**Kick-off: quick change turning and facing holder, CXA size**

Jobbing and repair shops running lathes of 330 to 457 mm swing lose time resetting tools. They need a holder that carries a square-shank tool, is set to centre height once, and then goes on and off the tool post in seconds with its tool. Post and tools belong to the customer.

**Must fit**
- CXA (series 300) post, piston or wedge type. The holder's dovetail is 60°, 56.08 mm wide at the floor and 39.80 mm at the mouth (to sharp corners), 14.10 mm deep. The post clamps with about 10 kN. Its flat top reaches to the front of its dovetail.
- Square shanks of 12.7 to 19.05 mm, edges broken by 0.5 mm or more.

**Targets**
- Roughing steel at 4 x 0.35 mm: 3 kN down and 1.2 kN sideways at the cutting edge, up to 25 mm beyond the holder. Nothing may slip or yield.
- Centre height adjustable over at least 15 mm, set by hand to 0.05 mm, and back within 0.05 mm after each change.
- Tool seat no more than 20 mm above the holder's underside, for the smaller lathes.
- At most 1.3 kg without the tool, since it is lifted one-handed.
- Daily changes among chips and coolant. Users wipe and oil their tooling.
- Small wearing parts replaceable from any fastener dealer, with hand tools.

**Business**
- 5,000 a year, in batches beside other sizes.
- Factory cost below 45 euros, complete.

We have bar-fed lathes, machining centres, saws, presses, grinders and a small welding bay. Regular suppliers cover castings, forgings, heat treatment, plating and other coatings, springs, fasteners, plastics and sintered parts.

# The design

## What the cut does to the holder

The cutting edge is up to 25 mm outside the holder, so the 3 kN levers on the shank. I plan on clamping at two places 70 mm apart, the nearer 19 mm inside the end face. The near place then takes 3 × (70 + 19 + 25) / 70 = 4.9 kN, and the far one must hold down 1.9 kN. The sideways 1.2 kN becomes 1.95 kN at the near place.

An M10 screw tightened by hand to 15 N m gives about 15 / (0.2 × 0.010) = 7.5 kN. Two at each place give 15 kN. The far pair easily holds its 1.9 kN. At the near pair, friction on the seat alone is 0.15 × 15 = 2.25 kN, above the 1.95 kN needed. The seat there carries up to 15 + 4.9 = 20 kN.

## Where the tool, the dovetail and the height stop go

| Choice | Option | At the brief's limits | Result |
|---|---|---|---|
| Tool clamping | Screws from above | Press the shank onto the seat that takes the cut | Chosen |
| | Screws from the front | A 10 mm front wall and a full-depth slot make the body 48 mm thick | Too bulky |
| Body length | 80 mm, one screw each side | Only 12 mm of solid steel beside the dovetail; stress rises by about 30 % | Yields at the slot corner |
| | 108 mm, two each side | 26 mm of solid steel each side | Chosen |
| | 130 mm | About 1.4 kg | Too heavy |
| Centre height | Shims under the tool | Up to 6.35 mm of packing between shank sizes, redone after regrinding | Slow |
| | Screw under the holder | Needs the slide below it, clean, at every post angle | Unreliable |
| | Nut on a stud, resting on the post | Setting travels with the holder | Chosen |

## Fitting a 19 mm shank in front of the dovetail

The thickness is a stack: 16 mm slot, 4.9 mm web, 14.1 mm dovetail, 35 mm in all. A slot deep enough to hide a 19.05 mm shank would leave 1.85 mm of web. I let that shank stand 3 mm proud instead.

The dovetail floor has a relief 36 mm wide and 0.2 mm deep, which leaves two strips about 9 mm wide to grind. The web is 4.7 mm thick there. If the post's piston puts 10 kN on a strip 20 mm wide, halfway up the 20 mm slot, the bending stress is (10,000 × 20 / 8) / (20 × 4.7² / 6) = 340 MPa.

The slot is 20 mm high, 0.95 mm more than the largest shank. Both lips are 17 mm thick, so the body is 54 mm high and the seat is 17 mm above the underside.

## The slot corner decides the steel

The clamp load goes round the slot through the solid steel beside the dovetail, a section 26 × 19 mm whose centre is 17.5 mm behind the screws. With 20 kN on one side:

20,000 / 494 + 20,000 × 17.5 / 1,564 = 264 MPa.

The inner corner raises this locally. A large radius would help, but the shank would ride up on it. R0.4 clears edges broken by 0.4 mm or more, and I estimate a peak near 1,000 MPa, still to be tested.

Unhardened medium-carbon steel yields far below that. 42CrMo4 at 40 to 45 HRC yields at about 1,150 MPa and also resists wear on the dovetail. It hardens in oil, which is gentler than water on a body with a thin web between thick ends.

## Clamp screws that still come out

The screws are M10 x 30 with dog points, at 25 and 45 mm either side of centre. The 7 mm point is smaller than the 8.5 mm tapping hole, so a point that spreads a little can still be withdrawn. With a 19.05 mm shank, 10.7 mm of full thread is engaged, and with a 12.7 mm shank about 16 mm.

## Setting the height to 0.05 mm

An M12 x 1.25 stud stands 49 mm above the body. A 30 mm knurled thumb nut on it lands on the post's top. One turn moves the tool 1.25 mm, so 0.05 mm is 14° of turn, or 3.8 mm at the rim.

The stud is 8.9 mm in front of the dovetail floor, so the nut reaches 6.1 mm over the post, 5.6 mm of it flat. Its rim also stands 3 mm ahead of the body's front.

A lock nut jams straight against the thumb nut. A wave washer between them (DIN 137, from a fastener dealer) could take up the thread play before setting, but isn't in the model yet. At worst all of the lock nut's 15 N m reaches the stud. About 9 mm of thread in medium-strength thread locker, taken at 10 MPa, holds π × 12 × 9 mm × 10 MPa × 5.6 mm ≈ 19 N m. This grade is meant to be undone with hand tools, here the stud's hexagon key; a high-strength one would need heating to about 250 °C.

The stud hole is blind, so locker and stud stay out of the tool slot. It is 15 mm deep and the stud ends at 11 mm. The 2 mm floor carries no load.

## Making 5,000 a year for 45 euros

About half of the sawn bar remains in the body and every face is machined anyway, so a forging would save little and add tooling. The other pieces are standard bought parts, except the thumb nut.

| Piece | Count | Material | Process | What it asks |
|---|---|---|---|---|
| Body | 1 | Alloy steel 42CrMo4 | Milled from flat bar, tapped, deburred, hardened, blackened, ground | Slot and dovetail open at both ends; no knife edges |
| Clamp screw | 4 | Alloy steel 42CrMo4, 45H | Bought, ISO 4028 | Stock length and point |
| Height stud | 1 | Alloy steel 42CrMo4, 45H | Bought, DIN 913, M12 x 1.25 x 60 | Stock length |
| Thumb nut | 1 | Free-cutting steel 11SMnPb30 | Turned from bar, blackened | Bearing face and thread in one chucking |
| Lock nut | 1 | Cold-heading steel C10C, zinc plated | Bought, DIN 934 | Room for a 19 mm spanner |

The bar is 6 mm thicker than the body, and the first set-up grips it there. The dovetail's mouth is cut back to 42.5 mm and chamfered, because the sharp 60° lips would chip and could crack in the quench. Lands, dovetail floor and flanks are ground last, with the wheel running straight through.

## Assembly

1. Wash and oil the body and clamp threads; degrease the stud hole and the stud's point end.
2. Run the stud in with medium-strength thread locker to 49 mm by a gauge, and let it cure.
3. Run in the four clamp screws.
4. Add thumb nut and lock nut, the latter left loose.
5. Try the holder on a master post with a 19.05 mm shank, then oil and pack it.

## Check against the brief

| Target | Verdict |
|---|---|
| CXA post | Met: 60°, 56.08 mm at the floor, 14.10 mm deep; the mouth is opened to 42.5 mm |
| Shanks 12.7 to 19.05 mm | Met: slot 20 mm high |
| No yielding | To be tested: about 1,000 MPa at the slot corner against 1,150 MPa |
| No slip of the tool | To be tested: 2.25 kN at the near pair, with friction assumed at 0.15, against 1.95 kN |
| No slip on the post | To be tested: each flank carries 10 kN, so with the piston friction is 0.15 × 30 = 4.5 kN against 3 kN, before the overhang's twist; the thumb nut backs it up |
| 15 mm of height | Met: about 25 mm on the stud, leaving out the thumb nut's lowest 6 mm, where raised clamp screws obstruct the spanner |
| Set to 0.05 mm | To be tested: 14° of turn is easy by hand, but tightening the lock nut, with no washer under it, takes up the thumb nut's thread play and can shift the height; if that exceeds 0.05 mm, the wave washer has to be added and tried |
| Return within 0.05 mm | To be tested; chips on the post's top would spoil it |
| Seat at most 20 mm up | Met: 17 mm |
| At most 1.3 kg | Met: body 125 cm³ × 7.85 g/cm³ = 0.98 kg, plus 0.16 kg of small parts, 1.14 kg |
| Chips, coolant, daily changes | To be tested; black oxide and bare ground faces resist rust only while oiled |
| Replaceable wearing parts | Missed by the thumb nut, which comes only from us. Whether it may remain a spare from us is for the buyer to answer; if not, a stock nut that reaches the post has to be found, and the model has none. Screws and lock nut are replaceable. For the stud it is to be tested that the locker holds the lock nut's 15 N m and that the hexagon key can break it |
| Below 45 euros | Not costed; bar stock, standard parts and straight-through cuts serve it |

The trade-off I accept is the small slot radius, which makes a sharp-edged shank stand 0.4 mm off the back wall. A badly bruised dovetail means a new body.

design.py (build123d, millimetres) builds the pieces and their assembly, and ends with product, the parts list, where each made piece names the folder of its shop programs. Its other words: bodies: what moves as one, the first standing still; joins: how the copies of a body hold; joints: a tree, each at 0 in the pose drawn; stops: copies that meet at the end of a range; order: each copy with the way it comes from, and how far; show: about six seconds of the product at work; stands: false if it is held, hung or bolted down; mounted: what a wall, door or bench holds; part_of: the larger machine; yearly: how many are made in a year; spec: the ratings, loads, sizes and flows of such a product.

FILE: design.py
"""Quick change turning and facing holder, size CXA, style 1. Front down, dovetail up, stud toward -y."""
from math import cos, radians, sin, sqrt, tan

from build123d import *


# Body: x along the tool slot, y from the top face down to the base, z from the front to the back
LENGTH, HEIGHT, THICK = 108, 54, 35
CHAMFER = 1  # round the back, and on the four corners
FRONT_CHAMFER = 0.5
LIP = 17  # above the slot
SLOT_H, SLOT_DEPTH = 20, 16  # for square shanks of 1/2 to 3/4 inch
SLOT_R = 0.4  # clears a shank's edge broken by 0.4 or more, so that it lies on seat and back wall
DOVE_W, DOVE_DEPTH, DOVE_ANGLE = 56.08, 14.1, 60  # CXA (series 300) tool post dovetail, to sharp corners
MOUTH_W, MOUTH_CHAMFER = 42.5, 1.2
ROOT_R = 0.5
RELIEF_W, RELIEF_DEPTH = 36, 0.2  # in the middle of the dovetail's floor
LEAD_IN = 0.4  # on both ends of the dovetail
SEAT_Y = LIP + SLOT_H
FLOOR_Z = THICK - DOVE_DEPTH
NOSE_Z = FLOOR_Z + (DOVE_W - MOUTH_W) / 2 * tan(radians(DOVE_ANGLE))  # where a flank meets the mouth

# Clamp screws: ISO 4028 M10 x 30, dog point
SCREW_D, SCREW_PITCH, SCREW_L = 10, 1.5, 30
SCREW_KEY, SCREW_MOUTH = 5, 6.2
SCREW_SOCKET = 6  # depth
SOCKET_CONE = 120  # lead-in at the mouth of a hexagon socket
DOG_D, DOG_L = 7, 5
SCREW_XS, SCREW_Z = (-45, -25, 25, 45), SLOT_DEPTH / 2
SCREW_CSK = 11.5
SCREW_SUNK = 0.5  # under the top face

# Height stud: DIN 913 M12 x 1.25 x 60, flat point
STUD_D, STUD_PITCH, STUD_L = 12, 1.25, 60
STUD_OUT, STUD_Z = 49, 12
STUD_IN = STUD_L - STUD_OUT  # set to a gauge, in medium-strength thread locker
STUD_KEY, STUD_MOUTH, STUD_CHAMFER = 6, 7.4, 1
STUD_SOCKET = 8  # depth
POINT_D = 8.5
STUD_THREAD = 10.5  # depth of full thread in the body
STUD_TAPPED = STUD_THREAD + 2 * STUD_PITCH  # with the lead of a bottoming tap
STUD_HOLE = 15  # the thread runs out before the stud can reach this floor
STUD_CORE, STUD_CSK = 10.8, 12.6  # tap drill, and the countersink at each mouth of this thread

# Thumb nut
THUMB_D, THUMB_T, THUMB_CHAMFER = 30, 6, 0.5
KNURL_TEETH, KNURL_DEPTH, KNURL_HELIX = 80, 0.35, 30
THUMB_GAP = 9  # from the body

# Lock nut: DIN 934 M12 x 1.25
NUT_AF, NUT_H = 19, 10
NUT_FACE, NUT_CHAMFER = 18, 30  # diameter of the bearing faces, and the angle of the cones round them
NUT_GAP = 10  # from the thumb nut, backed off


def make_body():
    """Hardened and blackened; the lands, the floor and the flanks of the dovetail are then ground bright."""
    with BuildSketch() as dovetail:
        with Locations((0, FLOOR_Z)):
            Trapezoid(DOVE_W, NOSE_Z - FLOOR_Z, DOVE_ANGLE, align=(Align.CENTER, Align.MIN))
            Rectangle(MOUTH_W, 2 * DOVE_DEPTH, align=(Align.CENTER, Align.MIN))
        fillet(dovetail.vertices().group_by(Axis.Y)[0], ROOT_R)
    with BuildPart() as body:
        with BuildSketch(Plane.XZ) as plan:  # block with the dovetail
            Rectangle(LENGTH, THICK, align=(Align.CENTER, Align.MIN))
            chamfer(plan.vertices().group_by(Axis.Y)[0], FRONT_CHAMFER)
            chamfer(plan.vertices().group_by(Axis.Y)[-1], CHAMFER)
            add(dovetail.sketch, mode=Mode.SUBTRACT)
            chamfer(plan.vertices().group_by(Axis.Y)[-1].sort_by(Axis.X)[1:3], MOUTH_CHAMFER)
        extrude(amount=-HEIGHT)
        with BuildSketch(Plane.YZ) as end:  # tool slot, and the long chamfers
            Rectangle(HEIGHT, THICK, align=Align.MIN)
            chamfer(end.vertices().group_by(Axis.Y)[0], FRONT_CHAMFER)
            chamfer(end.vertices().group_by(Axis.Y)[-1], CHAMFER)
            with Locations((LIP + SLOT_H / 2, 0)):
                RectangleRounded(SLOT_H, 2 * SLOT_DEPTH, SLOT_R, mode=Mode.SUBTRACT)
        extrude(amount=LENGTH / 2, both=True, mode=Mode.INTERSECT)
        with BuildSketch() as front:  # corner chamfers
            Rectangle(LENGTH, HEIGHT, align=(Align.CENTER, Align.MIN))
            chamfer(front.vertices(), CHAMFER)
        extrude(amount=THICK, mode=Mode.INTERSECT)
        with BuildSketch(Plane.XZ):  # lead-in of the dovetail, top and bottom
            add(dovetail.sketch)
            offset(amount=LEAD_IN, kind=Kind.INTERSECTION)
        lead_in = extrude(amount=-LEAD_IN, taper=45, mode=Mode.SUBTRACT)
        mirror(lead_in, Plane.XZ.offset(-HEIGHT / 2), mode=Mode.SUBTRACT)
        with Locations((0, HEIGHT / 2, FLOOR_Z)):  # relief
            Box(RELIEF_W, HEIGHT, 2 * RELIEF_DEPTH, mode=Mode.SUBTRACT)
        with Locations(Plane.XZ):
            with Locations(*[(x, SCREW_Z) for x in SCREW_XS]):
                CounterSinkHole(SCREW_D / 2, SCREW_CSK / 2, LIP, 90)
            with Locations((0, STUD_Z)):
                CounterSinkHole(STUD_D / 2, STUD_CSK / 2, STUD_TAPPED, 90)
                Hole(STUD_CORE / 2, STUD_HOLE)
    return body.part


def make_clamp_screw():
    """Socket end on z = 0, point toward -z."""
    with BuildPart() as screw:
        Cylinder(SCREW_D / 2, SCREW_L - DOG_L, align=(Align.CENTER, Align.CENTER, Align.MAX))
        chamfer(screw.edges().sort_by(Axis.Z)[-1], SCREW_PITCH / 2)
        chamfer(screw.edges().sort_by(Axis.Z)[0], (SCREW_D - DOG_D) / 2)
        Cylinder(DOG_D / 2, SCREW_L, align=(Align.CENTER, Align.CENTER, Align.MAX))
        with BuildSketch():
            RegularPolygon(SCREW_KEY / 2, 6, major_radius=False, rotation=30)
        extrude(amount=-SCREW_SOCKET, mode=Mode.SUBTRACT)
        CounterSinkHole(SCREW_KEY / 3, SCREW_MOUTH / 2, SCREW_SOCKET, SOCKET_CONE)
    return screw.part


def make_height_stud():
    """Socket end on z = 0, point toward -z."""
    with BuildPart() as stud:
        Cylinder(STUD_D / 2, STUD_L, align=(Align.CENTER, Align.CENTER, Align.MAX))
        chamfer(stud.edges().sort_by(Axis.Z)[-1], STUD_CHAMFER)
        chamfer(stud.edges().sort_by(Axis.Z)[0], (STUD_D - POINT_D) / 2)
        with BuildSketch():
            RegularPolygon(STUD_KEY / 2, 6, major_radius=False)
        extrude(amount=-STUD_SOCKET, mode=Mode.SUBTRACT)
        CounterSinkHole(STUD_KEY / 3, STUD_MOUTH / 2, STUD_SOCKET, SOCKET_CONE)
    return stud.part


def make_thumb_nut():
    """The face that rests on the tool post is z = 0."""
    with BuildPart() as nut:
        Cylinder(THUMB_D / 2, THUMB_T, align=(Align.CENTER, Align.CENTER, Align.MIN))
        chamfer(nut.edges().filter_by(GeomType.CIRCLE), THUMB_CHAMFER)
        with Locations(Plane.XY.offset(THUMB_T), -Plane.XY):
            CounterSinkHole(STUD_D / 2, STUD_CSK / 2, THUMB_T, 90)
        for hand in (1, -1):  # diamond knurl: its helical grooves are drawn straight
            with BuildPart(mode=Mode.PRIVATE) as groove:
                with BuildSketch(Plane.XY.rotated((hand * KNURL_HELIX, 0, 0))):
                    Rectangle(2 * KNURL_DEPTH, 2 * KNURL_DEPTH, rotation=45)
                extrude(amount=THUMB_T, both=True)
            with Locations((0, 0, THUMB_T / 2)), PolarLocations(THUMB_D / 2 + KNURL_DEPTH * (sqrt(2) - 1), KNURL_TEETH):
                add(groove.part, mode=Mode.SUBTRACT)
    return nut.part


def make_lock_nut():
    with BuildPart() as nut:
        with BuildSketch():
            RegularPolygon(NUT_AF / 2, 6, major_radius=False)
        extrude(amount=NUT_H)
        with BuildSketch(Plane.XZ):
            tip = NUT_FACE / 2 + NUT_H / 2 / tan(radians(NUT_CHAMFER))
            Polygon((0, 0), (NUT_FACE / 2, 0), (tip, NUT_H / 2), (NUT_FACE / 2, NUT_H), (0, NUT_H), align=None)
        revolve(axis=Axis.Z, mode=Mode.INTERSECT)
        with Locations(Plane.XY.offset(NUT_H), -Plane.XY):
            CounterSinkHole(STUD_D / 2, STUD_CSK / 2, NUT_H, 90)
    return nut.part


LIFT = THUMB_D / 2 - STUD_Z
AXIS_Z = LIFT + STUD_Z
NUT_Y = -THUMB_GAP - THUMB_T - NUT_GAP

if __name__ == "__main__":
    screw = make_clamp_screw()
    assembly = Compound(children=[
        Location((0, 0, LIFT)) * make_body(),  # Body-1
        *[Location((x, SCREW_SUNK, LIFT + SCREW_Z), (90, 0, 0)) * screw for x in SCREW_XS],  # Clamp screw
        Location((0, -STUD_OUT, AXIS_Z), (90, 0, 0)) * make_height_stud(),  # Height stud-1
        Location((0, -THUMB_GAP, AXIS_Z), (90, 0, 0)) * make_thumb_nut(),  # Thumb nut-1
        Location((0, NUT_Y, AXIS_Z), (90, 0, 0)) * make_lock_nut(),  # Lock nut-1
    ])


def thread(male, d, pitch, start, end):
    return [{"male": male, "d": d, "pitch": pitch, "from": [0, 0, start], "to": [0, 0, end]}]


def turned(mm, pitch):
    """Degrees that screw a thread so far toward the base."""
    return 360 * mm / pitch


def screw_joint(name, x, z, pitch, travel, **more):
    return {"name": name, "type": "screw", "on": "body", "moves": name, "at": [x, 0, z], "axis": [0, 1, 0],
            "pitch": pitch, "range": [turned(mm, pitch) for mm in travel], **more}


CLAMPS = {f"clamp {i}": f"Clamp screw-{i}" for i in (1, 2, 3, 4)}
TIP_Y = SCREW_SUNK + SCREW_L
SHANK = 15.9  # a 5/8 inch tool, midway in the holder's range; it is the user's, and isn't drawn
SETTING = 4  # by which the tool is lowered to centre height
NUT_FREE = STUD_OUT + NUT_Y - NUT_H  # thread above the lock nut
OUTWARD = [0, -1, 0]

product = {
    "name": "Quick change turning and facing holder, CXA",
    "yearly": 5000,
    "part_of": "lathe with a quick change tool post",
    "stands": False,
    "mounted": ["Body-1"],  # the post grips the dovetail, and the thumb nut rests on top of the post
    "pieces": {
        # black, but lands and dovetail are bright as ground
        "Body": {"folder": "body", "material": "alloy steel 42CrMo4", "finish": "blackened steel", "threads": [
            *[{"male": False, "d": SCREW_D, "pitch": SCREW_PITCH, "from": [x, 0, SCREW_Z], "to": [x, LIP, SCREW_Z]} for x in SCREW_XS],
            {"male": False, "d": STUD_D, "pitch": STUD_PITCH, "from": [0, 0, STUD_Z], "to": [0, STUD_THREAD, STUD_Z]}]},
        "Height stud": {"bought": "flat point socket set screw DIN 913 M12 x 1.25 x 60, 45H, black and oiled",
                        "material": "alloy steel 42CrMo4", "finish": "blackened steel",
                        "threads": thread(True, STUD_D, STUD_PITCH, 0, -STUD_L)},
        "Thumb nut": {"folder": "thumb_nut", "material": "free-cutting steel 11SMnPb30", "finish": "blackened steel",
                      "threads": thread(False, STUD_D, STUD_PITCH, 0, THUMB_T)},
        "Clamp screw": {"bought": "dog point socket set screw ISO 4028 M10 x 30, 45H", "material": "alloy steel 42CrMo4",
                        "finish": "blackened steel", "threads": thread(True, SCREW_D, SCREW_PITCH, 0, DOG_L - SCREW_L)},
        "Lock nut": {"bought": "hexagon nut DIN 934 M12 x 1.25, zinc plated", "material": "cold-heading steel C10C",
                     "finish": "zinc steel", "threads": thread(False, STUD_D, STUD_PITCH, 0, NUT_H)},
    },
    "bodies": {"body": ["Body-1", "Height stud-1"], "height": ["Thumb nut-1"],
               "lock": ["Lock nut-1"], **{name: [copy] for name, copy in CLAMPS.items()}},
    "joins": [["Height stud-1", "Body-1", "glue"]],  # anaerobic thread locker, on degreased threads
    "joints": [
        screw_joint("lock", 0, AXIS_Z, STUD_PITCH, (-NUT_FREE - NUT_H - 1, NUT_GAP), comes_out=True),
        # The setting holds once the lock nut is run down and jams the thumb nut;
        # with the lock nut off, the thumb nut comes off the stud too
        screw_joint("height", 0, AXIS_Z, STUD_PITCH, (-NUT_GAP - NUT_FREE, THUMB_GAP),
                    after={"lock": turned(-NUT_FREE, STUD_PITCH)}, holds_by=["Thumb nut-1", "Lock nut-1"]),
        *[screw_joint(name, x, LIFT + SCREW_Z, SCREW_PITCH, (-TIP_Y, SEAT_Y - TIP_Y), comes_out=True)
          for name, x in zip(CLAMPS, SCREW_XS)],
    ],
    "stops": [{"joint": "height", "at": turned(THUMB_GAP, STUD_PITCH), "between": ["Thumb nut-1", "Body-1"]},
              {"joint": "lock", "at": turned(NUT_GAP, STUD_PITCH), "between": ["Lock nut-1", "Thumb nut-1"]},
              *[{"joint": name, "at": turned(SEAT_Y - TIP_Y, SCREW_PITCH), "between": [copy, "Body-1"]}
                for name, copy in CLAMPS.items()]],
    "order": [{"put": ["Body-1"]},
              {"put": ["Height stud-1"], "from": OUTWARD, "travel": STUD_IN + 5},
              {"put": list(CLAMPS.values()), "from": OUTWARD, "travel": SCREW_L + 5},
              *[{"put": [copy], "from": OUTWARD, "travel": STUD_OUT} for copy in ("Thumb nut-1", "Lock nut-1")]],
    "show": [
        {"move": {name: turned(LIP - TIP_Y, SCREW_PITCH) for name in CLAMPS}, "seconds": 2},
        {"move": {name: turned(SEAT_Y - SHANK - TIP_Y, SCREW_PITCH) for name in CLAMPS}, "seconds": 1},
        {"move": {"height": turned(-SETTING, STUD_PITCH)}, "seconds": 1.5},
        {"move": {"lock": turned(NUT_GAP - SETTING, STUD_PITCH)}, "seconds": 1.5}],
    "spec": {
        "size": [LENGTH, HEIGHT + STUD_OUT, THICK + LIFT],
        "grams": 1140,
        "mates": [["Body-1", "CXA holder"]],
        # the least travel that shanks of 1/2 to 3/4 inch need; both joints go further
        "work": [{"drive": "height", "by": "finger", "out": "height", "travel": turned(6.35, STUD_PITCH)},
                 {"drive": "clamp 4", "by": "hand", "out": "clamp 4", "travel": turned(6.35, SCREW_PITCH)}],
        "loads": [{"joint": "lock", "newton_metres": 15},  # jamming the nuts
                  {"on": "Body-1", "newtons": 3000, "way": [0, 1, 0], "at": [SCREW_XS[-1], SEAT_Y, LIFT + SCREW_Z]},  # cutting
                  *[{"on": copy, "newtons": 7500, "way": OUTWARD, "at": [x, TIP_Y, LIFT + SCREW_Z]}  # clamping
                    for copy, x in zip(CLAMPS.values(), SCREW_XS)],
                  *[{"on": "Body-1", "newtons": 7500, "way": [0, 1, 0], "at": [x, SEAT_Y, LIFT + SCREW_Z]}  # through the shank
                    for x in SCREW_XS],
                  {"on": "Body-1", "newtons": 10000, "way": [0, 0, -1],  # the post's piston
                   "at": [0, HEIGHT / 2, LIFT + FLOOR_Z - RELIEF_DEPTH]}],
    },
}
